The county road depots are putting out a joint tender for the drives on their road-marking paint plant: drum stirrers, hose winders and small bead conveyors. The sheds hold solvent vapour, so they want a small air motor with no electrics. We expect about 600 a year. Price and upkeep both score, so aim for a solid middle-priced product. Depot fitters must be able to change worn running parts with hand tools while the motor stays on its bracket. Bearings, O-rings and screws should be catalogue sizes.

It should give 2.8 N m at 200 rpm and still 1.5 N m at 800 rpm, both ways, on 6.9 bar at the port. Thick paint will stall it, sometimes for hours, and that mustn't hurt it. It has to restart from wherever it stopped against 2 N m. The air is clean and dry, but often has no oil in it, and each motor may use 20 m3/h of free air at most. Sheds run from 0 to 40 °C. The shaft points down on stirrers and lies level elsewhere, never up. We want 5,000 running hours at about 500 rpm and full pressure from the main bearings. The load comes through a coupling, so there's no belt pull.

The brackets exist already. They take a 38.1 mm pilot, 12 mm long, and three equally spaced M4 screws on a 46 mm circle. The shaft's tip must stand 37.5 mm ahead of the mounting face, with the last 20 mm plain at 10 mm diameter. Past the pilot the bracket leaves a 25 mm hole round the shaft. Air comes by 5 mm nylon tube to G1/8 ports. Without the tubes, keep the motor within 150 mm overall length, a 130 mm circle and 2 kg.

The designer's answer:

**1. What the paint asks of the motor**

The hard case is a slow stirrer in thick paint: 2.8 N m at 200 rpm, long stalls, and a restart from any angle. At 800 rpm the need falls to 1.5 N m. Oil-free air rules out running parts that need an oiled supply.

A vane motor is the obvious rival. It makes its power at several thousand rpm, so it would need reduction gearing, and its vanes usually want oil. Pistons seal well at low speed and can drive the shaft directly.

**2. Three cylinders, 30 mm bore, 17 mm stroke**

Two opposed single-acting cylinders have dead points. Three, 120° apart, always have at least one pushing, and their ideal torque never drops below 87% of its peak.

- Swept volume: 3 × 707 mm² × 17 mm = 36 cm³ a turn.
- Torque before losses: 36 cm³ × 0.69 MPa / 2π = 4.0 N m.
- Push of one piston: 707 mm² × 0.69 MPa = 490 N.

I estimate that throttling, seals and friction leave 2.9 N m at 200 rpm and 1.7 N m at 800. With the same share of losses, a 28 mm bore would give about 2.5 N m, which is too little.

**3. Floating pistons on one roller**

Plain connecting rods would put three big ends side by side on the crank. At 8 mm each they add 16 mm of length, which uses up nearly all the 150 mm, and they lengthen the overhang. Instead, each piston rests on one shared roller, a 6001 ball bearing. Air holds the pistons against it, and the crank pushes them back on exhaust.

The price is slip. When two pistons push, the roller can't roll on both, and the slip reaches 83.8 rad/s × 8.5 mm × √3 = 1.2 m/s at 800 rpm. So each acetal piston carries a hardened 100Cr6 shoe. Line contact over 7.4 mm of a 14 mm radius gives about 410 MPa. The roller dips in semi-fluid EP grease: 8 cm³ with the shaft level, 16 cm³ with it down.

The contact wanders 8.5 mm off the piston's axis. Over about 25 mm of guided skirt that makes a side load of about 165 N (490 × 8.5 / 25). The stainless liners therefore reach inward beside the roller, with notches to let it through.

**4. An overhung crank on two bearings**

The roller's centre is 23 mm behind the rear bearing's, and the main bearings are 55 mm apart. One piston, or two at 120°, load the crank with 490 N.

| Place | Working | Result |
|---|---|---|
| Rear bearing, 6804 | 490 × 78 / 55 | 695 N |
| Front bearing, 6901 | 490 × 23 / 55 | 205 N |
| Air's push on the valve's pocket and slot, to the same side as the pistons' push | 145 mm² × 0.69 MPa | 100 N, half of it on the rear bearing |
| Rear bearing's life, rating about 4.0 kN | (4000 / 745)³ million turns at 500 rpm | 5,150 h |
| The same with air at the rear port, where the valve's push is 104 N, 57% of it on the rear bearing | (4000 / 754)³ million turns at 500 rpm | 4,980 h |
| Front bearing's life, rating about 2.9 kN | (2900 / 205)³ million turns at 500 rpm | 94,000 h |
| Bending at the shaft's rear ring groove, 14 mm | 205 N × 44 mm / 269 mm³ | 34 MPa, before notch effects |

The rear bearing stands as near the crank as the web allows: 1 mm further forward it would last only 4,700 h with air at the rear port. A 6904 would last about four times as long, but its 37 mm outer ring would push the air ways and their plugs outward.

The load turns with the shaft, so both outer rings are tight in the body and both inner rings slide on the shaft. The front bearing locates the shaft between a shoulder and a circlip, which pliers reach through the bracket's 25 mm hole. A 6001 is 28 mm across and couldn't pass that hole; the 6901, at 24 mm, can. Overhanging the crank lets the shaft be one piece of hardened 420 stainless and the roller be pressed on from the end.

**5. A valve cut into the shaft**

A separate valve would need its own drive and timing. Here two opposite pockets in the shaft's journal sweep past three 7 mm holes in a bronze sleeve. Each pocket has its own ring groove and port. The lands between them are 8 mm wide, so supply never opens to exhaust, and each cylinder is fed for about 173°. Swapping the two air lines reverses the motor.

The sleeve is bronze because a hard shaft that touched plain aluminium would gall. Shrink fit and a dry-film lacquer close the 0.08 mm diametral play to 0.03 mm. PTFE rings close the valve's ends. Between the ports only the small gap seals; I chose that leak to avoid more rubbing seals, but if the motor then uses over 20 m³/h, the play must shrink.

**6. Air ways inside the body**

Outside pipes would be knocked in a depot. From the sleeve the air goes through a radial drilling, back along a 5 mm way, up a leaning 4.5 mm hole to the cap's seat, and through a slot in the cap to the piston. What passes the valve's end rings leaves by a hollow pin under the nose and crosses no bearing. Two push-in fittings take the 5 mm tubes.

**7. How it is made at 600 a year**

Casting dies would hardly pay back, and porous walls would leak between air ways. All the made pieces are cut from bar, rod or tube.

- Body, 6061-T6: turned, milled, drilled and anodised. Both bearing seats and the sleeve's bore are cut in one chucking, so they line up.
- Caps, 6061-T6: milled from flat bar. Rear cover: turned.
- Shaft: turned, milled, hardened and ground, with wheel run-outs beside the ground seats.
- Sleeve, phosphor bronze: turned, drilled, slotted and honed, then ground outside true to the bore.
- Liners, 304 tube: turned, notched and honed.
- Pistons, acetal: turned. Shoes: turned, hardened, ground and phosphated.
- Way plugs, brass: turned. Each closes an air way, and its peg keys a liner.
- Bought: bearings, vent pin, circlips, O-rings, PTFE rings, screws, nose plugs, breather and fittings.

**8. Assembly and depot service**

1. Drive in the vent pin. Warm the body to 100 °C and slide in the chilled sleeve, its groove over the pin.
2. Fit the nose plugs and way plugs, then press both main bearings in by their outer rings.
3. Put the roller, its circlip and the valve rings on the shaft. Turn the rear valve ring's joint a quarter turn away from the slot in the sleeve's end, where it could catch. Slide the shaft in from behind to its shoulder, and snap the second circlip on ahead of the front bearing.
4. Fit liners, greased pistons and caps. Tighten the M4 screws to 2 N m with threadlocker.
5. Fit the rear cover, put in the grease and screw in the breather.
6. Fit the air fittings before the motor goes on its bracket: the front one's flange is only 0.75 mm behind the mounting face, which leaves a spanner little room.

For service, four screws free a cap. An M4 screw in the crown pulls the piston, and the liner comes out by its collar. Bracket and coupling stay put. A reversed cap misses its screw holes by 2 mm.

For the main bearings and valve rings, the coupling comes off the shaft, and the caps, pistons, liners and rear cover come out. With the front circlip off, the shaft draws out backwards. A 15 mm drift through the sleeve drives the front bearing out through the bracket's hole. An internal puller with two claws takes the rear one: the 0.5 mm gap ahead of it and a slot 2.5 mm deep across the sleeve's end leave room for claws up to 2.8 mm thick and 11.5 mm wide. A tube on the outer ring drives each new bearing in.

**9. Check against the brief**

| Target | Verdict |
|---|---|
| 2.8 N m at 200 rpm | To be tested; estimate 2.9. If friction reaches 0.15 instead of 0.10, it falls to about 2.7 and misses; the bore must then grow to about 32 mm, which takes the air use to about 19 m³/h |
| 1.5 N m at 800 rpm | To be tested; estimate 1.7, but about 1.4 and a miss at friction 0.15, which calls for the same larger bore, with wider air ways |
| Restart against 2 N m at any angle | To be tested; estimate 2.4 at the worst angle, or about 2.1 at friction 0.15 |
| Both directions | Met, by swapping lines |
| Long stalls | Not shown for creep: how far the 165 N side load dents the acetal skirts in hours at 40 °C must be worked out. Otherwise a stall adds no load beyond the 490 N push, nothing heats, and the rear bearing's 754 N is under its static rating of about 2.3 kN |
| 20 m³/h of air | To be tested; estimate 17, leakage included |
| Oil-free air, 0 to 40 °C | To be tested for wear; pistons keep 0.09 mm of play at 60 °C |
| 5,000 h from the main bearings | Missed narrowly by calculation: 4,980 h at the rear one with air at the rear port, 5,150 h with air at the front port; about 94,000 h at the front one. A 6904 must replace the 6804, with the air ways and plugs moved outward |
| Shaft down or level | Met, with the right grease fill |
| Bracket, shaft and ports | Met: 38.1 × 12 pilot, 46 mm circle, tip at 37.5, 20 mm plain at 10 mm diameter, G1/8 |
| 150 mm long, 130 mm circle | Met: 132.5 mm, and 115 mm over the caps' corners |
| 2 kg | Met by estimate, 1.5 to 1.6 kg |
| Hand-tool service | Met for pistons, liners, main bearings and valve rings; to be tested for the roller, which is pressed onto the crank. Not met for the valve sleeve, which is shrunk in: it needs a removable, sealed fit, or proof that it outlasts the motor |
| Catalogue parts | Met for bearings, O-rings and screws; the PTFE rings come from a seal maker |
| No electrics | Met; an ignition assessment for solvent vapour is still to be made |
| Middle price | Not costed |

The weak spots are the thin torque margin, the rear bearing's life, shoe slip and the valve's leak. The crankcase has no drain, so wet air would spoil the grease. With the shaft up, the breather would lie under the grease.

Release waits for the larger rear bearing, for the valve sleeve's removable fit or proof of its life, for the sums, tests and costing still open in the table, and for the ignition assessment.

design.py (build123d, millimetres) builds the pieces and their assembly, and ends with product, the parts list, where each made piece names the folder of its shop programs. Its other words: bodies: what moves as one, the first standing still; joins: how the copies of a body hold; joints: a tree, each at 0 in the pose drawn; holds_by: the pair that keeps a setting, or hand, or load; flexible: thin and springy; followers: pushed along until they touch; order: each copy with the way it comes from, and how far; show: about six seconds of the product at work; stands: false if it is held, hung or bolted down; mounted: what a wall, door or bench holds; yearly: how many are made in a year; spec: the ratings, loads, sizes and flows of such a product; drives: what moves each axis.

FILE: design.py
"""Three-cylinder radial piston air motor with a rotary valve in its shaft: 2.8 N m at 6.9 bar, 200 to 800 rpm, reversible."""
from math import asin, cos, radians, sin, tan

from build123d import *


# Body, shaft, sleeve and cover share one frame: z along the shaft toward its tip, z = 0 on the drum's front face.

# Edges and threads
SMALL_BREAK, BREAK, CHAMFER, LEAD_IN, CORNER_R = 0.2, 0.3, 0.5, 1, 0.4
DRILL_POINT = 140
M4, M5, G18 = (4, 0.7, 3.3), (5, 0.8, 4.2), (9.728, 0.907, 8.8)  # major diameter, pitch, tap drill; G1/8 to ISO 228

# Body, outside
LENGTH, SHAFT_OUT = 132.5, 25.5
DRUM_D, DRUM_L, RIM_R = 100, 47, 1
NOSE_D, NOSE_L, ROOT_R = 56, 43, 1
SPIGOT_D, SPIGOT_L = 38.1, 12
FRONT_Z = NOSE_L + SPIGOT_L
MOUNT_PCD, MOUNT_THREAD, MOUNT_DRILL = 46, 9, 11  # three M4
CYLINDERS, FIRST_CYLINDER = 3, 90
CYLINDER_ANGLES = [FIRST_CYLINDER + k * 360 / CYLINDERS for k in range(CYLINDERS)]
SEAT_R, SCREWS_Z = 45, -27
CYLINDER_Z = -26  # off the middle of the cap's screws, so that a cap fits only one way round
PORT_ANGLE, PORT_A_Z, PORT_B_Z = 30, 35, 10
PORT_SEAT_R, PORT_SEAT_D = 26.8, 15
PORT_THREAD, PORT_DRILL, PORT_WAY_D = 7, 9, 6

# Bearings: bore, outside, width, inner ring's shoulder, outer ring's shoulder
# The pistons' load turns with the shaft, so both main bearings are tight in the body and slide on the shaft. The front one locates it.
B6001 = (12, 28, 8, 15.5, 24.5)  # the crank's roller
B6901 = (12, 24, 6, 15.4, 21.4)  # in front, where it can pass the bracket's 25 mm hole
B6804 = (20, 32, 7, 23.8, 28.5)
SEAL_T, SEAL_SUNK, SEAL_GAP = 0.8, 0.3, 0.1
FRONT_BEARING_Z = FRONT_Z - B6901[2]
REAR_BEARING_Z = -6.5  # as near the crank as the web allows, for the bearing's life
REAR_SHOULDER_Z = REAR_BEARING_Z + B6804[2]
BEARING_GRIP, HOUSING_GRIP, FLOAT_PLAY = 0.01, 0.02, 0.01  # on the diameter: k5, N6 and g5
END_FLOAT = 0.3

# Body, inside
REGISTER_D, REGISTER_L = 74, 2
CASE_D, CASE_FLOOR_Z = 50, -9.3
WEB_ROOM_D = 33.5
SLEEVE_D, SLEEVE_Z0, SLEEVE_Z1 = 30, 1, FRONT_BEARING_Z  # the sleeve's end is the front bearing's shoulder
BARREL_D, HEAD_D, HEAD_DEPTH, HEAD_LEAD, BARREL_END_R = 33, 34, 7, 0.4, 18
VALVE_Z = 23
WAY_D, WAY_R, WAY_PAST = 5, 21, 1  # lengthwise air ways
FEED_D, FEED_Z, FEED_LEAN = 4.5, -6, 7  # the feed hole leans forward, and meets its way ahead of the way plug
PLUG_L, PLUG_SUNK, PLUG_KEY = 4, 0.3, 2.5  # ISO 4026 M5 x 4
PLUG_KEY_L, PLUG_THREAD = 1.6, 5.5  # run home, a plug still leaves the way wider than the cross drilling
WAY_PLUG_D, WAY_PLUG_L, WAY_PLUG_LEAD, WAY_PLUG_GRIP = 6.5, 3, 0.8, 0.02  # pressed to a shoulder
KEY_D, KEY_L = 3, 1.3  # the way plug's peg, which keys the liner
VENT_ANGLE, VENT_Z, VENT_SUNK = 270, 5, 0.2
VENT_PIN, PIN_SLIT = (4, 14, 0.5), 0.5  # light spring pin ISO 13337: diameter, length, wall; it keys the sleeve, and its bore vents the valve

# Motor: 3 x 30 bore x 17 stroke sweeps 36 cm3, which gives 4.0 N m at 6.9 bar before losses.
# Throttling, seals and a friction of 0.1 at shoes and skirts leave about 2.9 N m at 200 rpm and 1.7 N m at 800.
# The roller dips in semi-fluid EP grease (NLGI 00), filled through the breather's hole: 8 cm3 for a level shaft, 16 cm3 for one that points down.
BORE, THROW = 30, 8.5
ROLLER_R = B6001[1] / 2
SHAFT_ANGLE = 17  # of timing pocket A; the throw leads it by 90
THROW_ANGLE = SHAFT_ANGLE + 90

# Shaft, in one piece with its valve and its crank
TIP_Z = FRONT_Z + SHAFT_OUT
OUTPUT_D, STEP_L, STEP_R = 10, 5, 0.5
CENTRE_D, CENTRE_ANGLE = 3, 60
# Shrinking the sleeve in takes 0.01 of the play and the journal's dry-film lacquer 0.04, which leaves 0.03 to seal.
# Bow, bearing play and run-out come to 0.03 a side at the worst: the film beds in there, and no metal touches.
VALVE_D, VALVE_PLAY, FILM_UM = 19, 0.08, 20
NECK_D = 16  # the front valve ring's smaller bore, so that it slides over no port on its way in
RING_D, RING_W, RING_R = 14, 4, 1  # the two ring grooves
JOURNAL_Z0, JOURNAL_Z1 = REAR_SHOULDER_Z + 0.7, PORT_A_Z - RING_W / 2
VALVE_RING_WALL, VALVE_RING_W, VALVE_RING_FREE, VALVE_GROOVE_W = 1, 2, 0.3, 2.1  # free: the room under a ring
FRONT_RING_Z, REAR_RING_Z = 42.5, 6
POCKET_W, POCKET_FLOOR, SLOT_FLOOR, POCKET_R = 6, 4, 5.5, 1
RELIEF_W, RELIEF_R = 1.2, 0.5  # run-out for the grinding wheel
HUB_D, HUB_Z = 23, REAR_BEARING_Z - END_FLOAT
WEB_D, WEB_Z0, WEB_Z1 = 32.5, -10.6, -7.5  # no counterweight: the unbalance is 6 N at top speed
BOSS_D, BOSS_ROOT_D, CRANK_END_Z = 14, 15.2, -33
ROLLER_Z = CYLINDER_Z - B6001[2] / 2
CLIP_GROOVE_D, CLIP_GROOVE_W, CLIP_T = 11.5, 1.1, 1  # circlip DIN 471 12 x 1
CLIP_D, CLIP_OFFSET, CLIP_LUG_D, CLIP_EYE_D, CLIP_GAP = 14.3, 0.4, 3.2, 1.7, 1.2

# Valve sleeve
SLEEVE_GRIP = 0.03
MOUTH_D, MOUTH_L, CONE_Z0, CONE_Z1 = 20.5, 3, 38, 41  # the two cones that close the valve rings
CLAW_D, CLAW_W, CLAW_L = 24, 12, 2.5  # room for the claws that pull the rear bearing
RECESS_D, RECESS_L = 21, 2
VALVE_HOLE_D, PORT_HOLE_D = 7, 5
VENT_W, VENT_DEPTH, VENT_NOTCH = 4.2, 2.5, 1.5

# Liner: z along the cylinder, outward, and 0 on its head. It guides 25 mm of a piston at mid-stroke, and 18.5 at the bottom.
LINER_PLAY, LINER_SUNK = 0.04, 0.1
LINER_AXIS_Z = LINER_SUNK - SEAT_R  # where the shaft's axis lies
LINER_END_Z = LINER_AXIS_Z + 12
HEAD_L = HEAD_DEPTH - LINER_SUNK
COLLAR_D, COLLAR_L, COLLAR_PLAY = 32.5, 3, 0.15  # it centres the cap, and is the grip that pulls the liner out
LINER_GROOVE_D, LINER_GROOVE_W, LINER_GROOVE_Z = 31.6, 2, -4.5
LINER_LEAD_L, LINER_LEAD, LINER_BELL_L, LINER_BELL = 1.5, 0.5, 1, 0.2
NOTCH_W, NOTCH_Z, NOTCH_R = 9.5, LINER_AXIS_Z + 18, 1  # the roller's way
SCALLOP_R = 17  # the way of web and crank pin
KEYWAY_W, KEYWAY_Z = KEY_D + 0.2, LINER_AXIS_Z + WAY_R + 0.3

# Piston and shoe: z = 0 on the shoe's face, where the roller bears with 490 N and 410 MPa
PISTON_L, PISTON_PLAY = 26.5, 0.2  # the acetal gains 0.11 on its liner at 60 C
PISTON_GROOVE_D, PISTON_GROOVE_W, PISTON_GROOVE_Z = 25, 2.3, 21
GREASE_GROOVE_D, GREASE_GROOVE_W, GREASE_GROOVE_ZS = 29, 2, (7, 14)
CROWN_BOSS_D, CROWN_BOSS_H = 10, 1.5  # with a piston upside down, the shaft can't be turned
PULLER_THREAD, PULLER_DRILL = 7, 9  # M4
SHOE_D, SHOE_T, SHOE_PROUD, SHOE_PLAY = 24, 3, 0.3, 0.1
STEM_D, STEM_L, STEM_R, STEM_GRIP = 8, 10, 0.5, 0.08  # knurled
PISTON_RING = (BORE, 1, 2.1)  # step-cut PTFE: outside, wall, width
STEP_LAP, STEP_SLIT, STEP_GAP = 4, 0.05, 0.5  # the gap takes up a ring's growth when warm
PISTON_ORING, LINER_ORING, CAP_ORING, PORT_ORING = (25, 1.8), (31, 1.5), (37, 1.5), (9.5, 1.5)

# Cap: z = 0 on its seat, the origin on the cylinder's axis, -y toward the nose
CAP_W, CAP_T, CAP_CORNER_R = 44.5, 8, 1.5
CAP_MID_Y = CYLINDER_Z + DRUM_L / 2
SCREW_PITCH_X, SCREW_PITCH_Y = 35, 30
CLEAR_D, COUNTERBORE_D, COUNTERBORE_L = 4.5, 7.5, 4.2
SCREW_L, SCREW_HEAD_D, SCREW_HEAD_H, SCREW_KEY, SCREW_KEY_L = 12, 7, 4, 3, 2.2  # ISO 4762 M4 x 12
SCREW_THREAD, SCREW_DRILL = 10.5, 12.5
DOME_DEPTH, BOSS_ROOM_D = 4.5, 12  # room for the liner's collar and the piston's crown
SLOT_W, SLOT_DEPTH, SLOT_Y = 6, 6, -18.5
GLAND_R, GLAND_TIP_R, GLAND_W, GLAND_DEPTH = 18.4, 4.7, 1.9, 1.15  # pear-shaped O-ring groove, with 1.3 of seat outside it

# Rear cover
COVER_Z0, COVER_Z1 = TIP_Z - LENGTH, REGISTER_L - DRUM_L
COVER_PLAY, COVER_PCD = 0.06, 62
COVER_ORING = (52, 1.5)  # it keeps the grease in, and lies inside the screws
COVER_GLAND_D = sum(COVER_ORING)
BREATHER_L, BREATHER_KEY, BREATHER_FLOOR, PORE_D, PORE_PCD = 6, 5, 1.5, 1.4, 3.4  # G1/8
COVER_ANGLES = [a + 180 for a in CYLINDER_ANGLES]

# Push-in fitting: z = 0 on the port's spot face
FIT_FLANGE_D, FIT_FLANGE_H = 14.5, 3
FIT_HEX, FIT_HEX_TOP = 13, 10.5
FIT_NECK_D, FIT_NECK_TOP = 12.5, 12.5
FIT_COLLAR_D, FIT_COLLAR_Z, FIT_TOP, FIT_COLLAR_R = 12, 13.3, 17.2, 0.8
FIT_TUBE_D = 5  # nylon tube to BS 5409
FIT_THREAD_L, FIT_WAY_D, FIT_STOP_Z, FIT_STEM_D, FIT_STEM_Z = 5.5, 4.2, 2, 8, 7
FIT_GLAND_D, FIT_GLAND_H = 13.4, 1.15
FIT_BARB_D, FIT_BARB_H = 8.8, 1
FIT_TURNS = (45, 0)  # where the hexagons come to rest

UP = (Align.CENTER, Align.CENTER, Align.MIN)

# Turned outlines, as (diameter, z) or (diameter, z, edge); an edge above 0 is a chamfer, below 0 a radius
BODY_OUTSIDE = [
    (SPIGOT_D, FRONT_Z, CHAMFER), (SPIGOT_D, NOSE_L, -CORNER_R), (NOSE_D, NOSE_L, -RIM_R), (NOSE_D, 0, -ROOT_R),
    (DRUM_D, 0, -RIM_R), (DRUM_D, -DRUM_L, -RIM_R)]
BODY_INSIDE = [
    (REGISTER_D, -DRUM_L, CHAMFER), (REGISTER_D, COVER_Z1), (CASE_D, COVER_Z1, CHAMFER), (CASE_D, CASE_FLOOR_Z, -CORNER_R),
    (WEB_ROOM_D, CASE_FLOOR_Z, SMALL_BREAK), (WEB_ROOM_D, REAR_BEARING_Z),
    (B6804[1] - HOUSING_GRIP, REAR_BEARING_Z, BREAK), (B6804[1] - HOUSING_GRIP, REAR_SHOULDER_Z),
    (SLEEVE_D, REAR_SHOULDER_Z, BREAK), (SLEEVE_D, SLEEVE_Z1),
    (B6901[1] - HOUSING_GRIP, FRONT_BEARING_Z), (B6901[1] - HOUSING_GRIP, FRONT_Z, BREAK)]
JOURNAL_D, SHAFT_NECK_D = VALVE_D - VALVE_PLAY, NECK_D - VALVE_PLAY
TIGHT_SEAT_D, FRONT_SEAT_D, SLIDING_SEAT_D = B6001[0] + BEARING_GRIP, B6901[0] - FLOAT_PLAY, B6804[0] - FLOAT_PLAY
SHAFT_OUTSIDE = [
    (OUTPUT_D, TIP_Z, BREAK), (OUTPUT_D, FRONT_Z + STEP_L, -STEP_R), (FRONT_SEAT_D, FRONT_Z + STEP_L, BREAK), (FRONT_SEAT_D, FRONT_BEARING_Z),
    (SHAFT_NECK_D, FRONT_BEARING_Z, CHAMFER), (SHAFT_NECK_D, JOURNAL_Z1), (JOURNAL_D, JOURNAL_Z1, BREAK), (JOURNAL_D, JOURNAL_Z0),
    (SLIDING_SEAT_D, JOURNAL_Z0 - LEAD_IN), (SLIDING_SEAT_D, HUB_Z), (HUB_D, HUB_Z), (HUB_D, WEB_Z1, -STEP_R), (WEB_D, WEB_Z1, BREAK), (WEB_D, WEB_Z0)]
SHAFT_RELIEFS = [(d - 2 * RELIEF_R, z) for d, z in ((B6901[0], FRONT_BEARING_Z), (VALVE_D, JOURNAL_Z0), (B6804[0], HUB_Z))]  # root diameter, rear edge
VALVE_GROOVES = [(d - 2 * (VALVE_RING_WALL + VALVE_RING_FREE), z - VALVE_GROOVE_W / 2) for d, z in ((NECK_D, FRONT_RING_Z), (VALVE_D, REAR_RING_Z))]
CRANK_PIN = [
    (TIGHT_SEAT_D, CRANK_END_Z, CHAMFER), (TIGHT_SEAT_D, ROLLER_Z + B6001[2]), (BOSS_D, ROLLER_Z + B6001[2], SMALL_BREAK), (BOSS_D, WEB_Z0, -STEP_R)]
CRANK_RELIEF = (B6001[0] - 2 * RELIEF_R, ROLLER_Z + B6001[2] - RELIEF_W)
SLEEVE_OUTSIDE = [(SLEEVE_D + SLEEVE_GRIP, SLEEVE_Z1, CHAMFER), (SLEEVE_D + SLEEVE_GRIP, SLEEVE_Z0, BREAK)]
SLEEVE_INSIDE = [
    (MOUTH_D, SLEEVE_Z0), (VALVE_D, SLEEVE_Z0 + MOUTH_L), (VALVE_D, CONE_Z0), (NECK_D, CONE_Z1),
    (NECK_D, SLEEVE_Z1 - RECESS_L, SMALL_BREAK), (RECESS_D, SLEEVE_Z1 - RECESS_L, -CORNER_R), (RECESS_D, SLEEVE_Z1, SMALL_BREAK)]
WAY_PLUG_OUTSIDE = [
    (WAY_PLUG_D - BREAK, -WAY_PLUG_L), (WAY_PLUG_D + WAY_PLUG_GRIP, WAY_PLUG_LEAD - WAY_PLUG_L),
    (WAY_PLUG_D + WAY_PLUG_GRIP, 0), (KEY_D, 0), (KEY_D, KEY_L)]
LINER_OUTSIDE = [
    (COLLAR_D - COLLAR_PLAY, COLLAR_L, BREAK), (COLLAR_D - COLLAR_PLAY, 0), (HEAD_D - LINER_PLAY, 0, SMALL_BREAK), (HEAD_D - LINER_PLAY, -HEAD_L),
    (BARREL_D - LINER_PLAY, -HEAD_L), (BARREL_D - LINER_PLAY, LINER_END_Z, CHAMFER)]
LINER_INSIDE = [
    (BORE + 2 * LINER_BELL, LINER_END_Z), (BORE, LINER_END_Z + LINER_BELL_L), (BORE, COLLAR_L - LINER_LEAD_L), (BORE + 2 * LINER_LEAD, COLLAR_L)]
PISTON_OUTSIDE = [
    (BORE - PISTON_PLAY, SHOE_PROUD, CHAMFER), (BORE - PISTON_PLAY, PISTON_L, CHAMFER),
    (CROWN_BOSS_D, PISTON_L, -CORNER_R), (CROWN_BOSS_D, PISTON_L + CROWN_BOSS_H, BREAK)]
PISTON_SOCKET = [
    (SHOE_D + SHOE_PLAY, SHOE_PROUD, BREAK), (SHOE_D + SHOE_PLAY, SHOE_T), (STEM_D, SHOE_T, CHAMFER), (STEM_D, SHOE_T + STEM_L + 1)]
SHOE_OUTSIDE = [(SHOE_D, 0, BREAK), (SHOE_D, SHOE_T, BREAK), (STEM_D + STEM_GRIP, SHOE_T, -STEM_R), (STEM_D + STEM_GRIP, SHOE_T + STEM_L, CHAMFER)]
COVER_OUTSIDE = [(REGISTER_D - COVER_PLAY, COVER_Z1, CHAMFER), (REGISTER_D - COVER_PLAY, COVER_Z0, LEAD_IN)]
COVER_INSIDE = [(G18[0], COVER_Z1, BREAK), (G18[0], COVER_Z0, BREAK)]
FIT_BARB = [(FIT_STEM_D, FIT_STEM_Z + FIT_BARB_H), (FIT_BARB_D, FIT_STEM_Z + FIT_BARB_H), (FIT_STEM_D, FIT_STEM_Z), (FIT_TUBE_D, FIT_STEM_Z)]


def half_section(outline):
    """The sketch of a turned outline, to revolve about z."""
    with BuildSketch(Plane.XZ) as sketch:
        Polygon(*[(d / 2, z) for d, z, *_ in outline], align=None)
        for d, z, *edge in outline:
            if edge:
                corner = sketch.vertices().sort_by_distance((d / 2, z))[0]
                chamfer(corner, edge[0]) if edge[0] > 0 else fillet(corner, -edge[0])
    return sketch.sketch


def to_axis(outline):
    """An outline closed along the axis."""
    return [(0, outline[0][1]), *outline, (0, outline[-1][1])]


def ring(inside, outside, z, width, root_r=0):
    """The outline of a plain ring, or of a groove with radii at its root."""
    root = (-root_r,) if root_r else ()
    return [(inside, z, *root), (outside, z), (outside, z + width), (inside, z + width, *root)]


def point_length(d, angle=DRILL_POINT):
    return d / 2 / tan(radians(angle / 2))


def drilling(d, depth, thread=None, mouth=0):
    """A drilled hole with its point, down from z = 0; thread: diameter and depth of its thread or counterbore; mouth: its chamfer."""
    wall = [(thread[0], -mouth), (thread[0], -thread[1]), (d, -thread[1])] if thread else [(d, -mouth)]
    if mouth:
        wall.insert(0, (wall[0][0] + 2 * mouth, 0))
    with BuildPart() as hole:
        revolve(half_section([(0, 0), *wall, (d, -depth), (0, -depth - point_length(d))]), Axis.Z)
    return hole.part


def radial(angle, r, z):
    """A place r from the shaft's axis, with its z pointing outward and its y to the rear."""
    return Rot(0, 0, angle - 90) * Pos(0, r, z) * Rot(-90, 0, 0)


def rearward(angle, r, z):
    """A place r from the shaft's axis, with its z pointing to the rear."""
    return Rot(0, 0, angle) * Pos(r, 0, z) * Rot(180, 0, 0)


def feed_hole(angle):
    """The mouth of a feed hole on its cap seat, with its z pointing out of the hole."""
    return radial(angle, SEAT_R, FEED_Z) * Rot(-FEED_LEAN, 0, 0)


def gland_line():
    """The centre line of the cap's O-ring: its four tangent points, anticlockwise from the right of the feed hole."""
    lean = asin((GLAND_R - GLAND_TIP_R) / -SLOT_Y)
    tip, bore = (GLAND_TIP_R * cos(lean), SLOT_Y - GLAND_TIP_R * sin(lean)), (GLAND_R * cos(lean), -GLAND_R * sin(lean))
    return [tip, bore, (-bore[0], bore[1]), (-tip[0], tip[1])]


def gland_path():
    a, b, c, d = gland_line()
    with BuildLine() as path:
        Line(a, b)
        ThreePointArc(b, (0, GLAND_R), c)
        Line(c, d)
        ThreePointArc(d, (0, SLOT_Y - GLAND_TIP_R), a)
    return path.wire()


SCREW_SPOTS = [(i * SCREW_PITCH_X / 2, CYLINDER_Z - SCREWS_Z + j * SCREW_PITCH_Y / 2) for i, j in ((1, 1), (-1, 1), (-1, -1), (1, -1))]
WAY_DEPTH = VALVE_Z + WAY_PAST - CASE_FLOOR_Z
FEED_DEPTH = (SEAT_R - WAY_R) / cos(radians(FEED_LEAN))
CROSS_DEPTH = (NOSE_D - SLEEVE_D) / 2 + 1
PORT_WAY_DEPTH = PORT_SEAT_R - SLEEVE_D / 2 + 1


def make_body():
    screw_hole = drilling(M4[2], SCREW_DRILL, (M4[0], SCREW_THREAD), BREAK)
    with BuildPart() as body:
        revolve(half_section(BODY_OUTSIDE + BODY_INSIDE), Axis.Z)
        # Cap seats, with their ends chamfered
        for angle in CYLINDER_ANGLES:
            with BuildSketch(Plane.XZ.rotated((0, 0, angle))):
                Polygon((SEAT_R - CHAMFER, 0), (SEAT_R, -CHAMFER), (SEAT_R, BREAK - DRUM_L), (SEAT_R - BREAK, -DRUM_L),
                        (DRUM_D, -DRUM_L), (DRUM_D, 0), align=None)
            extrude(amount=DRUM_D / 2, both=True, mode=Mode.SUBTRACT)
        # Stepped liner bores and cap screws
        with BuildPart(mode=Mode.PRIVATE) as liner_bore:
            revolve(half_section(to_axis([(HEAD_D + 2 * HEAD_LEAD, 0), (HEAD_D, -HEAD_LEAD), (HEAD_D, -HEAD_DEPTH),
                                          (BARREL_D, -HEAD_DEPTH), (BARREL_D, BARREL_END_R - SEAT_R)])), Axis.Z)
        with Locations(*[radial(a, SEAT_R, CYLINDER_Z) for a in CYLINDER_ANGLES]):
            add(liner_bore.part, mode=Mode.SUBTRACT)
            with Locations(*SCREW_SPOTS):
                add(screw_hole, mode=Mode.SUBTRACT)
        # Cross drillings from the valve, plugged at the nose's surface
        with Locations(*[radial(a, NOSE_D / 2, VALVE_Z) for a in CYLINDER_ANGLES]):
            add(drilling(M5[2], CROSS_DEPTH, (M5[0], PLUG_THREAD), BREAK), mode=Mode.SUBTRACT)
        # Lengthwise air ways, plugged in the crankcase, and the feed holes up to the seats
        with Locations(*[rearward(a, WAY_R, CASE_FLOOR_Z) for a in CYLINDER_ANGLES]):
            add(drilling(WAY_D, WAY_DEPTH, (WAY_PLUG_D, WAY_PLUG_L)), mode=Mode.SUBTRACT)
        with Locations(*[feed_hole(a) * Pos(0, 0, 1) for a in CYLINDER_ANGLES]):
            add(drilling(FEED_D, FEED_DEPTH + 1), mode=Mode.SUBTRACT)
        # Hole for the vent pin, under the nose
        with Locations(radial(VENT_ANGLE, NOSE_D / 2, VENT_Z)):
            add(drilling(VENT_PIN[0], CROSS_DEPTH), mode=Mode.SUBTRACT)
        # Two G1/8 ports on spot faces
        with Locations(*[radial(PORT_ANGLE, PORT_SEAT_R, z) for z in (PORT_A_Z, PORT_B_Z)]):
            Cylinder(PORT_SEAT_D / 2, NOSE_D / 2, align=UP, mode=Mode.SUBTRACT)
            add(drilling(G18[2], PORT_DRILL, (G18[0], PORT_THREAD), SMALL_BREAK), mode=Mode.SUBTRACT)
            add(drilling(PORT_WAY_D, PORT_WAY_DEPTH), mode=Mode.SUBTRACT)
        # Mounting holes
        with Locations((0, 0, NOSE_L)), PolarLocations(MOUNT_PCD / 2, CYLINDERS, FIRST_CYLINDER):
            add(drilling(M4[2], MOUNT_DRILL, (M4[0], MOUNT_THREAD), BREAK), mode=Mode.SUBTRACT)
        # Cover screws
        with Locations(*[rearward(a, COVER_PCD / 2, COVER_Z1) for a in COVER_ANGLES]):
            add(screw_hole, mode=Mode.SUBTRACT)
    return body.part


def make_cap():
    with BuildPart() as cap:
        with BuildSketch(), Locations((0, CAP_MID_Y)):
            RectangleRounded(CAP_W, DRUM_L, CAP_CORNER_R)
        extrude(amount=CAP_T)
        chamfer(cap.edges().group_by(Axis.Z)[-1], CHAMFER)
        chamfer(cap.edges().group_by(Axis.Z)[0], BREAK)
        with Locations(*[(x, y, CAP_T) for x, y in SCREW_SPOTS]):
            CounterBoreHole(CLEAR_D / 2, COUNTERBORE_D / 2, COUNTERBORE_L)
        # Recess that fits over the liner's collar
        revolve(half_section(to_axis([(COLLAR_D + 2 * BREAK, 0), (COLLAR_D, BREAK), (COLLAR_D, DOME_DEPTH)])), Axis.Z, mode=Mode.SUBTRACT)
        # Air slot from the feed hole over the liner's rim, to the room for the piston's boss
        with BuildSketch():
            SlotCenterPoint((0, SLOT_Y / 2), (0, SLOT_Y), SLOT_W)
            Circle(BOSS_ROOM_D / 2)
        extrude(amount=SLOT_DEPTH, mode=Mode.SUBTRACT)
        # O-ring groove round bore and slot
        with BuildSketch():
            add(Face(gland_path().offset_2d(GLAND_W / 2)))
            add(Face(gland_path().offset_2d(-GLAND_W / 2)), mode=Mode.SUBTRACT)
        extrude(amount=GLAND_DEPTH, dir=(0, 0, 1), mode=Mode.SUBTRACT)
    return cap.part


def make_rear_cover():
    with BuildPart() as cover:
        revolve(half_section(COVER_OUTSIDE + COVER_INSIDE[::-1]), Axis.Z)
        # O-ring groove round the crankcase's mouth
        revolve(half_section(ring(COVER_GLAND_D - GLAND_W, COVER_GLAND_D + GLAND_W, COVER_Z1 - GLAND_DEPTH, GLAND_DEPTH)), Axis.Z, mode=Mode.SUBTRACT)
        with Locations(*[rearward(a, COVER_PCD / 2, COVER_Z0) for a in COVER_ANGLES]):
            CounterBoreHole(CLEAR_D / 2, COUNTERBORE_D / 2, COUNTERBORE_L)
    return cover.part


def make_shaft():
    with BuildPart() as shaft:
        revolve(half_section([(0, TIP_Z - point_length(CENTRE_D, CENTRE_ANGLE)), (CENTRE_D, TIP_Z), *SHAFT_OUTSIDE, (0, WEB_Z0)]), Axis.Z)
        for d, z in SHAFT_RELIEFS:
            revolve(half_section(ring(d, HUB_D, z, RELIEF_W, RELIEF_R)), Axis.Z, mode=Mode.SUBTRACT)
        # The valve: each port has a ring groove, a slot and a timing pocket, A on +x and B on -x
        for side, port_z in ((1, PORT_A_Z), (-1, PORT_B_Z)):
            revolve(half_section(ring(RING_D, HUB_D, port_z - RING_W / 2, RING_W, RING_R)), Axis.Z, mode=Mode.SUBTRACT)
            with BuildSketch(Plane.XZ), Locations((side * (POCKET_FLOOR + VALVE_D / 2), VALVE_Z)):
                RectangleRounded(VALVE_D, POCKET_W, POCKET_R)
            extrude(amount=VALVE_D, both=True, mode=Mode.SUBTRACT)
            with BuildPart(mode=Mode.SUBTRACT) as slot:
                with BuildSketch(Plane.YZ.offset(side * SLOT_FLOOR)):
                    SlotCenterPoint((0, (VALVE_Z + slot_end(port_z)) / 2), (0, VALVE_Z), POCKET_W)
                extrude(amount=side * VALVE_D / 2)
                fillet(slot.edges().group_by(Axis.X)[0 if side > 0 else -1], POCKET_R)
        # A valve ring closes each end of the valve, with a close land behind it
        for d, z in VALVE_GROOVES:
            revolve(half_section(ring(d, HUB_D, z, VALVE_GROOVE_W, RELIEF_R)), Axis.Z, mode=Mode.SUBTRACT)
        # Crank pin, with its grinding relief and circlip groove
        with BuildPart(mode=Mode.PRIVATE) as pin:
            revolve(half_section(to_axis([*CRANK_PIN, (BOSS_ROOT_D, WEB_Z0), (BOSS_ROOT_D, (WEB_Z0 + WEB_Z1) / 2)])), Axis.Z)
            revolve(half_section(ring(CRANK_RELIEF[0], HUB_D, CRANK_RELIEF[1], RELIEF_W, RELIEF_R)), Axis.Z, mode=Mode.SUBTRACT)
            revolve(half_section(ring(CLIP_GROOVE_D, BOSS_D, ROLLER_Z - CLIP_GROOVE_W, CLIP_GROOVE_W)), Axis.Z, mode=Mode.SUBTRACT)
        with Locations((0, THROW)):
            add(pin.part)
        # Groove for the circlip ahead of the front bearing
        revolve(half_section(ring(CLIP_GROOVE_D, HUB_D, FRONT_Z, CLIP_GROOVE_W)), Axis.Z, mode=Mode.SUBTRACT)
    return shaft.part


def slot_end(port_z):
    """The centre of a valve slot's round end, on the edge of its ring groove."""
    return port_z + RING_W / 2 * (1 if port_z < VALVE_Z else -1)


# Angle, z and diameter; the lands between the timing pockets are 1 wider than a cylinder's hole, so supply never opens to exhaust
SLEEVE_HOLES = [*[(a, VALVE_Z, VALVE_HOLE_D) for a in CYLINDER_ANGLES], *[(PORT_ANGLE, z, PORT_HOLE_D) for z in (PORT_A_Z, PORT_B_Z)]]


def make_valve_sleeve():
    with BuildPart() as sleeve:
        revolve(half_section(SLEEVE_OUTSIDE + SLEEVE_INSIDE), Axis.Z)
        for angle, z, d in SLEEVE_HOLES:
            with Locations(radial(angle, 0, z)):
                Cylinder(d / 2, SLEEVE_D, align=UP, mode=Mode.SUBTRACT)
        # The groove slides over the vent pin, which times the valve; it leads what passes the valve rings to that pin, clear of the bearings
        with Locations(radial(VENT_ANGLE, SLEEVE_D / 2 - VENT_DEPTH, (SLEEVE_Z0 + SLEEVE_Z1) / 2)):
            Box(VENT_W, SLEEVE_Z1, 2 * VENT_DEPTH, align=UP, mode=Mode.SUBTRACT)
        with Locations(radial(VENT_ANGLE, 0, SLEEVE_Z1 - VENT_NOTCH + VENT_PIN[0] / 2)):
            Cylinder(VENT_PIN[0] / 2, SLEEVE_D, align=UP, mode=Mode.SUBTRACT)
        # A slot across the rear end lets a puller's claws behind the rear bearing's inner ring
        with Locations((0, 0, SLEEVE_Z0)):
            Box(CLAW_D, CLAW_W, 2 * CLAW_L, mode=Mode.SUBTRACT)
    return sleeve.part


def make_way_plug():
    with BuildPart() as plug:
        revolve(half_section(to_axis(WAY_PLUG_OUTSIDE)), Axis.Z)
    return plug.part


def make_liner():
    with BuildPart() as liner:
        revolve(half_section(LINER_OUTSIDE + LINER_INSIDE), Axis.Z)
        revolve(half_section(ring(LINER_GROOVE_D, HEAD_D, LINER_GROOVE_Z, LINER_GROOVE_W)), Axis.Z, mode=Mode.SUBTRACT)
        # The roller passes through two notches, and the wall on each side of them goes on guiding the skirt
        with BuildSketch(Plane.YZ), Locations((0, NOTCH_Z - NOTCH_W)):
            RectangleRounded(NOTCH_W, 2 * NOTCH_W, NOTCH_R)
        extrude(amount=HEAD_D, both=True, mode=Mode.SUBTRACT)
        # The front wall clears the crank, and its keyway slides over the way plug's peg
        with BuildSketch(Plane.XZ):
            with Locations((0, LINER_AXIS_Z)):
                Circle(SCALLOP_R)
            SlotCenterPoint((0, LINER_END_Z), (0, KEYWAY_Z), KEYWAY_W)
        extrude(amount=HEAD_D, mode=Mode.SUBTRACT)
    return liner.part


def make_piston():
    with BuildPart() as piston:
        revolve(half_section(to_axis(PISTON_SOCKET[::-1] + PISTON_OUTSIDE)), Axis.Z)
        revolve(half_section(ring(PISTON_GROOVE_D, BORE, PISTON_GROOVE_Z, PISTON_GROOVE_W)), Axis.Z, mode=Mode.SUBTRACT)
        for z in GREASE_GROOVE_ZS:
            revolve(half_section(ring(GREASE_GROOVE_D, BORE, z, GREASE_GROOVE_W)), Axis.Z, mode=Mode.SUBTRACT)
        # A cap screw in this blind hole pulls the piston out
        with Locations((0, 0, PISTON_L + CROWN_BOSS_H)):
            add(drilling(M4[2], PULLER_DRILL, (M4[0], PULLER_THREAD), BREAK), mode=Mode.SUBTRACT)
    return piston.part


def make_shoe():
    with BuildPart() as shoe:
        revolve(half_section(to_axis(SHOE_OUTSIDE)), Axis.Z)
    return shoe.part


# Bought parts


def make_inner_ring(size):
    with BuildPart() as part:
        revolve(half_section([(*corner, BREAK) for corner in ring(size[0], size[3], 0, size[2])]), Axis.Z)
    return part.part


def make_outer_ring(size):
    _, outside, width, inner, outer = size
    deep = SEAL_SUNK + SEAL_T
    with BuildPart() as part:
        revolve(half_section([(outer, 0), (outside, 0, BREAK), (outside, width, BREAK), (outer, width), (outer, width - deep),
                              (inner + SEAL_GAP, width - deep), (inner + SEAL_GAP, deep), (outer, deep)]), Axis.Z)
    return part.part


def make_bearing_seal(size):
    with BuildPart() as part:
        revolve(half_section(ring(size[3] + SEAL_GAP, size[4], 0, SEAL_T)), Axis.Z)
    return part.part


def make_step_ring(outside, wall, width):
    with BuildPart() as part:
        revolve(half_section(ring(outside - 2 * wall, outside, -width / 2, width)), Axis.Z)
        with BuildSketch(Plane.XZ):
            Rectangle(STEP_LAP, STEP_SLIT)
            with Locations((STEP_LAP / 2, width / 2), (-STEP_LAP / 2, -width / 2)):
                Rectangle(STEP_GAP, width + STEP_SLIT)
        extrude(amount=outside, mode=Mode.SUBTRACT)
    return part.part


def make_o_ring(bore, cord):
    with BuildPart() as part:
        Torus((bore + cord) / 2, cord / 2)
    return part.part


def make_cap_o_ring():  # as it lies in its groove
    path = gland_path()
    with BuildPart() as part:
        with BuildSketch(Plane(path @ 0, z_dir=path % 0)) as cord:
            Circle(CAP_ORING[1] / 2)
        sweep(cord.sketch, path)
    return part.part


def make_breather():
    with BuildPart() as part:
        revolve(half_section(to_axis([(G18[0], 0, CHAMFER), (G18[0], -BREATHER_L, CHAMFER)])), Axis.Z)
        with BuildSketch():
            RegularPolygon(BREATHER_KEY / 2, 6, major_radius=False)
        extrude(amount=BREATHER_FLOOR - BREATHER_L, mode=Mode.SUBTRACT)
        with PolarLocations(PORE_PCD / 2, 6):
            Hole(PORE_D / 2)
    return part.part


def make_spring_pin(d, length, wall):
    with BuildPart() as pin:
        revolve(half_section([(d - 2 * wall, -length / 2), (d, -length / 2, BREAK), (d, length / 2, BREAK), (d - 2 * wall, length / 2)]), Axis.Z)
        with Locations((-d / 2, 0)):
            Box(d, PIN_SLIT, length, mode=Mode.SUBTRACT)
    return pin.part


def make_circlip():
    lugs = [((CLIP_GAP + CLIP_LUG_D) / 2 * s, -(CLIP_GROOVE_D + CLIP_LUG_D) / 2 + CHAMFER) for s in (1, -1)]
    with BuildPart() as clip:
        with BuildSketch():
            with Locations((0, CLIP_OFFSET)):
                Circle(CLIP_D / 2)
            with Locations(*lugs):
                Circle(CLIP_LUG_D / 2)
                Circle(CLIP_EYE_D / 2, mode=Mode.SUBTRACT)
            Circle(CLIP_GROOVE_D / 2, mode=Mode.SUBTRACT)
            with Locations((0, -CLIP_D / 2)):
                Rectangle(CLIP_GAP + BREAK, CLIP_D, mode=Mode.SUBTRACT)
        extrude(amount=CLIP_T)
    return clip.part


def make_screw():
    with BuildPart() as screw:
        revolve(half_section(to_axis([(SCREW_HEAD_D, SCREW_HEAD_H, BREAK), (SCREW_HEAD_D, 0), (M4[0], 0), (M4[0], -SCREW_L, CHAMFER)])), Axis.Z)
        with BuildSketch(Plane.XY.offset(SCREW_HEAD_H)):
            RegularPolygon(SCREW_KEY / 2, 6, major_radius=False)
        extrude(amount=-SCREW_KEY_L, mode=Mode.SUBTRACT)
    return screw.part


def make_plug():
    with BuildPart() as plug:
        revolve(half_section(to_axis([(M5[0], 0, BREAK), (M5[0], -PLUG_L, CHAMFER)])), Axis.Z)
        with BuildSketch():
            RegularPolygon(PLUG_KEY / 2, 6, major_radius=False)
        extrude(amount=-PLUG_KEY_L, mode=Mode.SUBTRACT)
    return plug.part


def make_fitting():
    with BuildPart() as fitting:
        with BuildSketch(Plane.XY.offset(FIT_FLANGE_H)):
            RegularPolygon(FIT_HEX / 2, 6, major_radius=False)
        extrude(amount=FIT_HEX_TOP - FIT_FLANGE_H)
        revolve(half_section(to_axis([(FIT_FLANGE_D, FIT_HEX_TOP, CHAMFER), (FIT_FLANGE_D, FIT_FLANGE_H)])), Axis.Z, mode=Mode.INTERSECT)
        revolve(half_section(to_axis([
            (FIT_NECK_D, FIT_NECK_TOP, -CHAMFER), (FIT_NECK_D, FIT_FLANGE_H), (FIT_FLANGE_D, FIT_FLANGE_H), (FIT_FLANGE_D, 0), (FIT_GLAND_D, 0),
            (FIT_GLAND_D, FIT_GLAND_H), (G18[0], FIT_GLAND_H), (G18[0], -FIT_THREAD_L, CHAMFER)])), Axis.Z)
        revolve(half_section(to_axis([
            (FIT_STEM_D, FIT_NECK_TOP), *FIT_BARB, (FIT_TUBE_D, FIT_STOP_Z),
            (FIT_WAY_D, FIT_STOP_Z), (FIT_WAY_D, -FIT_THREAD_L)])), Axis.Z, mode=Mode.SUBTRACT)
    return fitting.part


def make_release_collar():
    with BuildPart() as collar:
        revolve(half_section([(FIT_TUBE_D, FIT_TOP, SMALL_BREAK), (FIT_COLLAR_D, FIT_TOP, -FIT_COLLAR_R), (FIT_COLLAR_D, FIT_COLLAR_Z, -BREAK),
                              (FIT_STEM_D, FIT_COLLAR_Z), *FIT_BARB]), Axis.Z)
    return collar.part


def foot(angle):
    """How far a piston's foot stands from the shaft's axis."""
    return ROLLER_R + THROW * cos(radians(THROW_ANGLE - angle))

# The motor lies with its shaft level and toward -y
MOTOR = Pos(0, 0, DRUM_D / 2) * Rot(90, 0, 0)
SHAFT = MOTOR * Rot(0, 0, SHAFT_ANGLE)
FRONT_BEARING = MOTOR * Pos(0, 0, FRONT_BEARING_Z)
REAR_BEARING = MOTOR * Pos(0, 0, REAR_BEARING_Z)
ROLLER = SHAFT * Pos(0, THROW, ROLLER_Z)
SEATS = [MOTOR * radial(a, SEAT_R, CYLINDER_Z) for a in CYLINDER_ANGLES]
LINERS = [seat * Pos(0, 0, -LINER_SUNK) for seat in SEATS]
FEET = [MOTOR * radial(a, foot(a), CYLINDER_Z) for a in CYLINDER_ANGLES]
PORTS = [MOTOR * radial(PORT_ANGLE, PORT_SEAT_R, z) * Rot(0, 0, turn) for z, turn in zip((PORT_A_Z, PORT_B_Z), FIT_TURNS)]
NOSE_PLUGS = [MOTOR * radial(a, NOSE_D / 2 - PLUG_SUNK, VALVE_Z) for a in CYLINDER_ANGLES]
WAY_PLUGS = [MOTOR * rearward(a, WAY_R, CASE_FLOOR_Z) for a in CYLINDER_ANGLES]
VENT = MOTOR * radial(VENT_ANGLE, NOSE_D / 2 - VENT_SUNK - VENT_PIN[1] / 2, VENT_Z) * Rot(0, 0, 90)
FRONT_SEALS = [FRONT_BEARING * Pos(0, 0, z) for z in (SEAL_SUNK, B6901[2] - SEAL_SUNK - SEAL_T)]
ROLLER_SEALS = [ROLLER * Pos(0, 0, z) for z in (SEAL_SUNK, B6001[2] - SEAL_SUNK - SEAL_T)]
PISTON_RING_Z = PISTON_GROOVE_Z + PISTON_GROOVE_W / 2

if __name__ == "__main__":
    cap, liner, piston, shoe = make_cap(), make_liner(), make_piston(), make_shoe()
    screw, plug, way_plug = make_screw(), make_plug(), make_way_plug()
    seal, front_seal, circlip = make_bearing_seal(B6001), make_bearing_seal(B6901), make_circlip()
    fitting, collar, port_o_ring = make_fitting(), make_release_collar(), make_o_ring(*PORT_ORING)
    cap_o_ring, liner_o_ring, piston_o_ring = make_cap_o_ring(), make_o_ring(*LINER_ORING), make_o_ring(*PISTON_ORING)
    piston_ring = make_step_ring(*PISTON_RING)
    assembly = Compound(children=[
        MOTOR * make_body(),  # Body-1
        MOTOR * make_valve_sleeve(),  # Valve sleeve-1
        VENT * make_spring_pin(*VENT_PIN),  # Vent pin-1
        *[place * plug for place in NOSE_PLUGS],  # Plug
        *[place * way_plug for place in WAY_PLUGS],  # Way plug
        SHAFT * make_shaft(),  # Shaft-1
        SHAFT * Pos(0, 0, REAR_RING_Z) * make_step_ring(VALVE_D, VALVE_RING_WALL, VALVE_RING_W),  # Valve ring-1
        SHAFT * Pos(0, 0, FRONT_RING_Z) * make_step_ring(NECK_D, VALVE_RING_WALL, VALVE_RING_W),  # Front valve ring-1
        ROLLER * make_inner_ring(B6001),  # Bearing inner ring-1
        ROLLER * make_outer_ring(B6001),  # Bearing outer ring-1
        *[place * seal for place in ROLLER_SEALS],  # Bearing seal
        FRONT_BEARING * make_inner_ring(B6901),  # Front bearing inner ring-1
        FRONT_BEARING * make_outer_ring(B6901),  # Front bearing outer ring-1
        *[place * front_seal for place in FRONT_SEALS],  # Front bearing seal
        REAR_BEARING * make_inner_ring(B6804),  # Rear bearing inner ring-1
        REAR_BEARING * make_outer_ring(B6804),  # Rear bearing outer ring-1
        *[place * circlip for place in (ROLLER * Pos(0, 0, -CLIP_T), SHAFT * Pos(0, 0, FRONT_Z))],  # Circlip
        *[place * liner for place in LINERS],  # Liner
        *[place * Pos(0, 0, LINER_GROOVE_Z + LINER_GROOVE_W / 2) * liner_o_ring for place in LINERS],  # Liner O-ring
        *[place * piston for place in FEET],  # Piston
        *[place * shoe for place in FEET],  # Shoe
        *[place * Pos(0, 0, PISTON_RING_Z) * piston_o_ring for place in FEET],  # Piston O-ring
        *[place * Pos(0, 0, PISTON_RING_Z) * piston_ring for place in FEET],  # Piston ring
        *[seat * cap for seat in SEATS],  # Cap
        *[seat * Pos(0, 0, GLAND_DEPTH / 2) * cap_o_ring for seat in SEATS],  # Cap O-ring
        *[seat * Pos(x, y, CAP_T - COUNTERBORE_L) * screw for seat in SEATS for x, y in SCREW_SPOTS],  # Screw
        MOTOR * make_rear_cover(),  # Rear cover-1
        MOTOR * Pos(0, 0, COVER_Z1 - GLAND_DEPTH / 2) * make_o_ring(*COVER_ORING),  # Cover O-ring-1
        MOTOR * rearward(0, 0, COVER_Z0) * make_breather(),  # Breather-1
        *[MOTOR * rearward(a, COVER_PCD / 2, COVER_Z0 + COUNTERBORE_L) * screw for a in COVER_ANGLES],  # Screw
        *[port * fitting for port in PORTS],  # Fitting
        *[port * collar for port in PORTS],  # Release collar
        *[port * Pos(0, 0, FIT_GLAND_H / 2) * port_o_ring for port in PORTS],  # Fitting O-ring
    ])


def at(place, z=0):
    return list((place * Pos(0, 0, z)).position)


def way(place):
    return list(Plane(place).z_dir)


def copies(name, *numbers):
    return [f"{name}-{n}" for n in numbers]


FORWARD, BACK = [0, -1, 0], [0, 1, 0]
EACH = range(1, CYLINDERS + 1)
PUSH_IN = f"straight push-in fitting G1/8 for {FIT_TUBE_D} mm tube, 16 bar"
SEALED_6001 = "ball bearing 6001-2RS C3 12 x 28 x 8"
SEALED_6901 = "ball bearing 6901-2RS C3 12 x 24 x 6"
SEALED_6804 = "ball bearing 6804-2RS C3 20 x 32 x 7"
ROTARY_RING = "step-cut rotary seal ring for dry air, PTFE with 25% carbon and graphite"
NBR = {"material": "rubber NBR", "finish": "black rubber"}
PTFE = {"material": "PTFE", "finish": "dark grey plastic", "flexible": True}
SUPPLY_BAR, RATED_NM, PEAK_NM, TOP_RPM = 6.9, 2.79, 2.88, 800

product = {
    "name": "Three-cylinder piston air motor, aluminium",
    "yearly": 600,
    "pieces": {
        "Body": {"folder": "body", "material": "aluminium 6061-T6", "finish": "satin anodised aluminium"},
        "Cap": {"folder": "cap", "material": "aluminium 6061-T6", "finish": "satin anodised aluminium"},
        "Rear cover": {"folder": "rear_cover", "material": "aluminium 6061-T6", "finish": "satin anodised aluminium"},
        "Shaft": {"folder": "shaft", "material": "stainless steel 420", "finish": "stainless steel"},
        "Valve sleeve": {"folder": "valve_sleeve", "material": "phosphor bronze", "finish": "bronze"},
        "Way plug": {"folder": "way_plug", "material": "brass C360", "finish": "brass"},
        "Liner": {"folder": "liner", "material": "stainless steel 304", "finish": "stainless steel"},
        "Piston": {"folder": "piston", "material": "acetal (POM)", "finish": "white plastic"},
        "Shoe": {"folder": "shoe", "material": "bearing steel 100Cr6", "finish": "blackened steel"},
        "Bearing inner ring": {"bought": SEALED_6001, "material": "bearing steel 100Cr6", "finish": "steel", "grams": 5},
        "Bearing outer ring": {"bought": SEALED_6001, "material": "bearing steel 100Cr6", "finish": "steel", "grams": 16},
        "Bearing seal": {"bought": SEALED_6001, **NBR, "grams": 0.5},
        "Front bearing inner ring": {"bought": SEALED_6901, "material": "bearing steel 100Cr6", "finish": "steel", "grams": 3.5},
        "Front bearing outer ring": {"bought": SEALED_6901, "material": "bearing steel 100Cr6", "finish": "steel", "grams": 6.5},
        "Front bearing seal": {"bought": SEALED_6901, **NBR, "grams": 0.4},
        "Rear bearing inner ring": {"bought": SEALED_6804, "material": "bearing steel 100Cr6", "finish": "steel", "grams": 6},
        "Rear bearing outer ring": {"bought": SEALED_6804, "material": "bearing steel 100Cr6", "finish": "steel", "grams": 12},
        "Vent pin": {"bought": "spring pin ISO 13337 4 x 14", "material": "stainless spring steel 301", "finish": "stainless steel", "grams": 0.6},
        "Circlip": {"bought": "circlip DIN 471 12 x 1", "material": "spring steel", "finish": "blackened steel", "grams": 0.5, "flexible": True},
        "Screw": {"bought": "ISO4762 M4x12", "finish": "stainless steel"},
        "Plug": {"bought": "ISO4026 M5x4", "finish": "stainless steel"},
        "Liner O-ring": {"bought": "ORING 31x1.5", **NBR},
        "Piston O-ring": {"bought": "ORING 25x1.8", **NBR},
        "Cover O-ring": {"bought": "ORING 52x1.5", **NBR},
        "Cap O-ring": {"bought": "O-ring NBR 70, bore 37, cord 1.5", **NBR, "grams": 0.3},
        "Piston ring": {"bought": "step-cut piston seal ring for a 30 mm bore, carbon-filled PTFE", **PTFE, "grams": 0.4},
        "Valve ring": {"bought": f"{ROTARY_RING}, 19 x 17 x 2", **PTFE, "grams": 0.25},
        "Front valve ring": {"bought": f"{ROTARY_RING}, 16 x 14 x 2", **PTFE, "grams": 0.2},
        "Breather": {"bought": "flush breather plug G1/8, porous sintered bronze", "material": "sintered bronze", "finish": "bronze", "grams": 2,
                     "threads": [{"male": True, "d": G18[0], "pitch": G18[1], "from": [0, 0, 0], "to": [0, 0, -BREATHER_L]}]},
        "Fitting": {"bought": PUSH_IN, "material": "brass CW617N", "finish": "nickel", "grams": 13,
                    "threads": [{"male": True, "d": G18[0], "pitch": G18[1], "from": [0, 0, 0], "to": [0, 0, -FIT_THREAD_L]}]},
        "Release collar": {"bought": PUSH_IN, "material": "acetal (POM)", "finish": "#ff5a28 plastic", "grams": 0.8},
        "Fitting O-ring": {"bought": PUSH_IN, **NBR, "grams": 0.1},
    },
    "bodies": {
        "housing": ["Body-1"],
        "shaft": ["Shaft-1", *copies("Circlip", 1, 2), "Rear bearing inner ring-1", "Front bearing inner ring-1", "Valve ring-1", "Front valve ring-1",
                  "Bearing inner ring-1"],
        "roller": ["Bearing outer ring-1", *copies("Bearing seal", 1, 2)],
        **{f"piston {n}": [f"{name}-{n}" for name in ("Piston", "Shoe", "Piston O-ring", "Piston ring")] for n in EACH},
    },
    "joins": [
        ["Valve sleeve-1", "Body-1", "press"],  # the shrink fit also seals round its five holes
        ["Vent pin-1", "Body-1", "press"],
        ["Front bearing outer ring-1", "Body-1", "press"],
        ["Rear bearing outer ring-1", "Body-1", "press"],
        ["Bearing inner ring-1", "Shaft-1", "press"],
        *[[name, "Shaft-1", "snap"] for name in copies("Circlip", 1, 2)],
        *[[name, "Shaft-1", "snap"] for name in ("Valve ring-1", "Front valve ring-1")],  # sprung into their grooves, where they are free to turn
        *[[f"Shoe-{n}", f"Piston-{n}", "press"] for n in EACH],
        *[[f"Way plug-{n}", "Body-1", "press"] for n in EACH],  # and the liner lies over it
        ["Breather-1", "Rear cover-1", "glue"],  # screwed in with anaerobic thread sealant
        *[[f"Plug-{n}", "Body-1", "glue"] for n in EACH],  # screwed in with anaerobic thread sealant
    ],
    "joints": [
        {"name": "output", "type": "hinge", "on": "housing", "moves": "shaft", "at": at(FRONT_BEARING, B6901[2] / 2), "axis": FORWARD},
        {"name": "roller", "type": "hinge", "on": "shaft", "moves": "roller", "at": at(ROLLER, B6001[2] / 2), "axis": FORWARD},
        *[{"name": f"stroke {n}", "type": "slide", "on": "housing", "moves": f"piston {n}", "at": at(place, PISTON_RING_Z), "axis": way(place),
           "range": [ROLLER_R - THROW - foot(a), ROLLER_R + THROW - foot(a)], "holds_by": "load"} for n, a, place in zip(EACH, CYLINDER_ANGLES, FEET)],
    ],
    # The pistons float: air, not a spring or their weight, holds each against the crank roller
    "followers": [{"joint": f"stroke {n}", "between": [f"Shoe-{n}", "Bearing outer ring-1"], "toward": -1} for n in EACH],
    # No electrics. The supply is clean, dry air at up to 6.9 bar and 17 m3/h, from the machine's five-port valve to either fitting; the other is the exhaust.
    # Its way: fitting, sleeve, ring groove, slot, timing pocket, cross drilling, lengthwise way, feed hole, cap slot, piston (490 N).
    "drives": [{"joint": "output", "by": ["Body-1", "Shaft-1"], "rated": RATED_NM, "peak": PEAK_NM, "speed": TOP_RPM * 6, "brake": False}],
    "order": [
        {"put": ["Body-1"]},
        {"put": ["Vent pin-1"], "from": way(VENT), "travel": 45},
        {"put": ["Valve sleeve-1"], "from": BACK, "travel": 100},  # chilled, into the body at 100 C, its groove over the vent pin
        *[{"put": [f"Plug-{n}"], "from": way(place), "travel": 45} for n, place in zip(EACH, NOSE_PLUGS)],
        {"put": copies("Way plug", *EACH), "from": BACK, "travel": 45},
        # Both main bearings are pressed to their shoulders by their outer rings
        {"put": ["Rear bearing inner ring-1", "Rear bearing outer ring-1"], "from": BACK, "travel": 55},
        {"put": ["Front bearing inner ring-1", "Front bearing outer ring-1", *copies("Front bearing seal", 1, 2)], "from": FORWARD, "travel": 15},
        {"group": "crankshaft", "steps": [
            {"put": ["Shaft-1"]},
            {"put": ["Bearing inner ring-1", "Bearing outer ring-1", *copies("Bearing seal", 1, 2)], "from": BACK, "travel": 20},
            {"put": ["Circlip-1"], "from": BACK, "travel": 10},
            {"put": ["Valve ring-1"], "from": FORWARD, "travel": 80},
            {"put": ["Front valve ring-1"], "from": FORWARD, "travel": 45}]},
        {"put": ["@crankshaft"], "from": BACK, "travel": 135},  # it slides through both inner rings, to its shoulder
        {"put": ["Circlip-2"], "from": FORWARD, "travel": 30},
        *[step for n, seat in zip(EACH, SEATS) for step in (
            {"group": f"liner {n}", "steps": [{"put": [f"Liner-{n}"]}, {"put": [f"Liner O-ring-{n}"], "from": way(seat), "travel": 10}]},
            {"put": [f"@liner {n}"], "from": way(seat), "travel": 35},
            {"group": f"piston {n}", "steps": [
                {"put": [f"Piston-{n}"]},
                {"put": [f"Shoe-{n}"], "from": way(seat * Rot(180, 0, 0)), "travel": 20},
                {"put": [f"Piston O-ring-{n}"], "from": way(seat), "travel": 10},
                {"put": [f"Piston ring-{n}"], "from": way(seat), "travel": 10}]},
            {"put": [f"@piston {n}"], "from": way(seat), "travel": 45},  # with its skirt's grooves full of grease
            {"group": f"cap {n}", "steps": [{"put": [f"Cap-{n}"]}, {"put": [f"Cap O-ring-{n}"], "from": way(seat * Rot(180, 0, 0)), "travel": 10}]},
            {"put": [f"@cap {n}"], "from": way(seat), "travel": 20},
            {"put": copies("Screw", *range(4 * n - 3, 4 * n + 1)), "from": way(seat), "travel": 25})],  # all screws: 2 N m, with threadlocker
        {"group": "cover", "steps": [{"put": ["Rear cover-1"]}, {"put": ["Cover O-ring-1"], "from": FORWARD, "travel": 10}]},
        {"put": ["@cover"], "from": BACK, "travel": 20},
        {"put": copies("Screw", 13, 14, 15), "from": BACK, "travel": 25},
        {"put": ["Breather-1"], "from": BACK, "travel": 15},  # after the crankcase has had its grease
        *[{"put": [f"Fitting-{n}", f"Release collar-{n}", f"Fitting O-ring-{n}"], "from": way(port), "travel": 20} for n, port in enumerate(PORTS, 1)],
    ],
    # Air at the front port turns the shaft anticlockwise, seen from its tip; air at the rear port reverses it
    "show": [{"move": {"output": 1080}, "seconds": 3.5, "steady": True}, {"move": {"output": 360}, "seconds": 2.5, "steady": True}],
    "stands": False,
    "mounted": ["Body-1"],
    "spec": {
        "size": [None, LENGTH, None],
        "grams": 1500,
        "mates": [["Body-1", "G1/8"], ["Body-1", "PCD 46"], ["Body-1", "M4"]],
        # Each port reaches each cylinder while its pocket faces that cylinder's hole, and is shut off from it half a turn later
        "flows": [{"of": "air", "bar": SUPPLY_BAR, "in": at(port, FIT_STEM_Z), "out": at(seat * Pos(0, SLOT_Y / 2, 0), DOME_DEPTH), "bore": 3,
                   "open": {"output": (a - SHAFT_ANGLE + turn) % 360}, "shut": {"output": (a - SHAFT_ANGLE + turn + 180) % 360}}
                  for port, turn in zip(PORTS, (0, 180)) for a, seat in zip(CYLINDER_ANGLES, SEATS)],
        "loads": [{"joint": "output", "newton_metres": RATED_NM}, *[{"in": f"Liner-{n}", "bar": SUPPLY_BAR} for n in EACH]],
    },
}
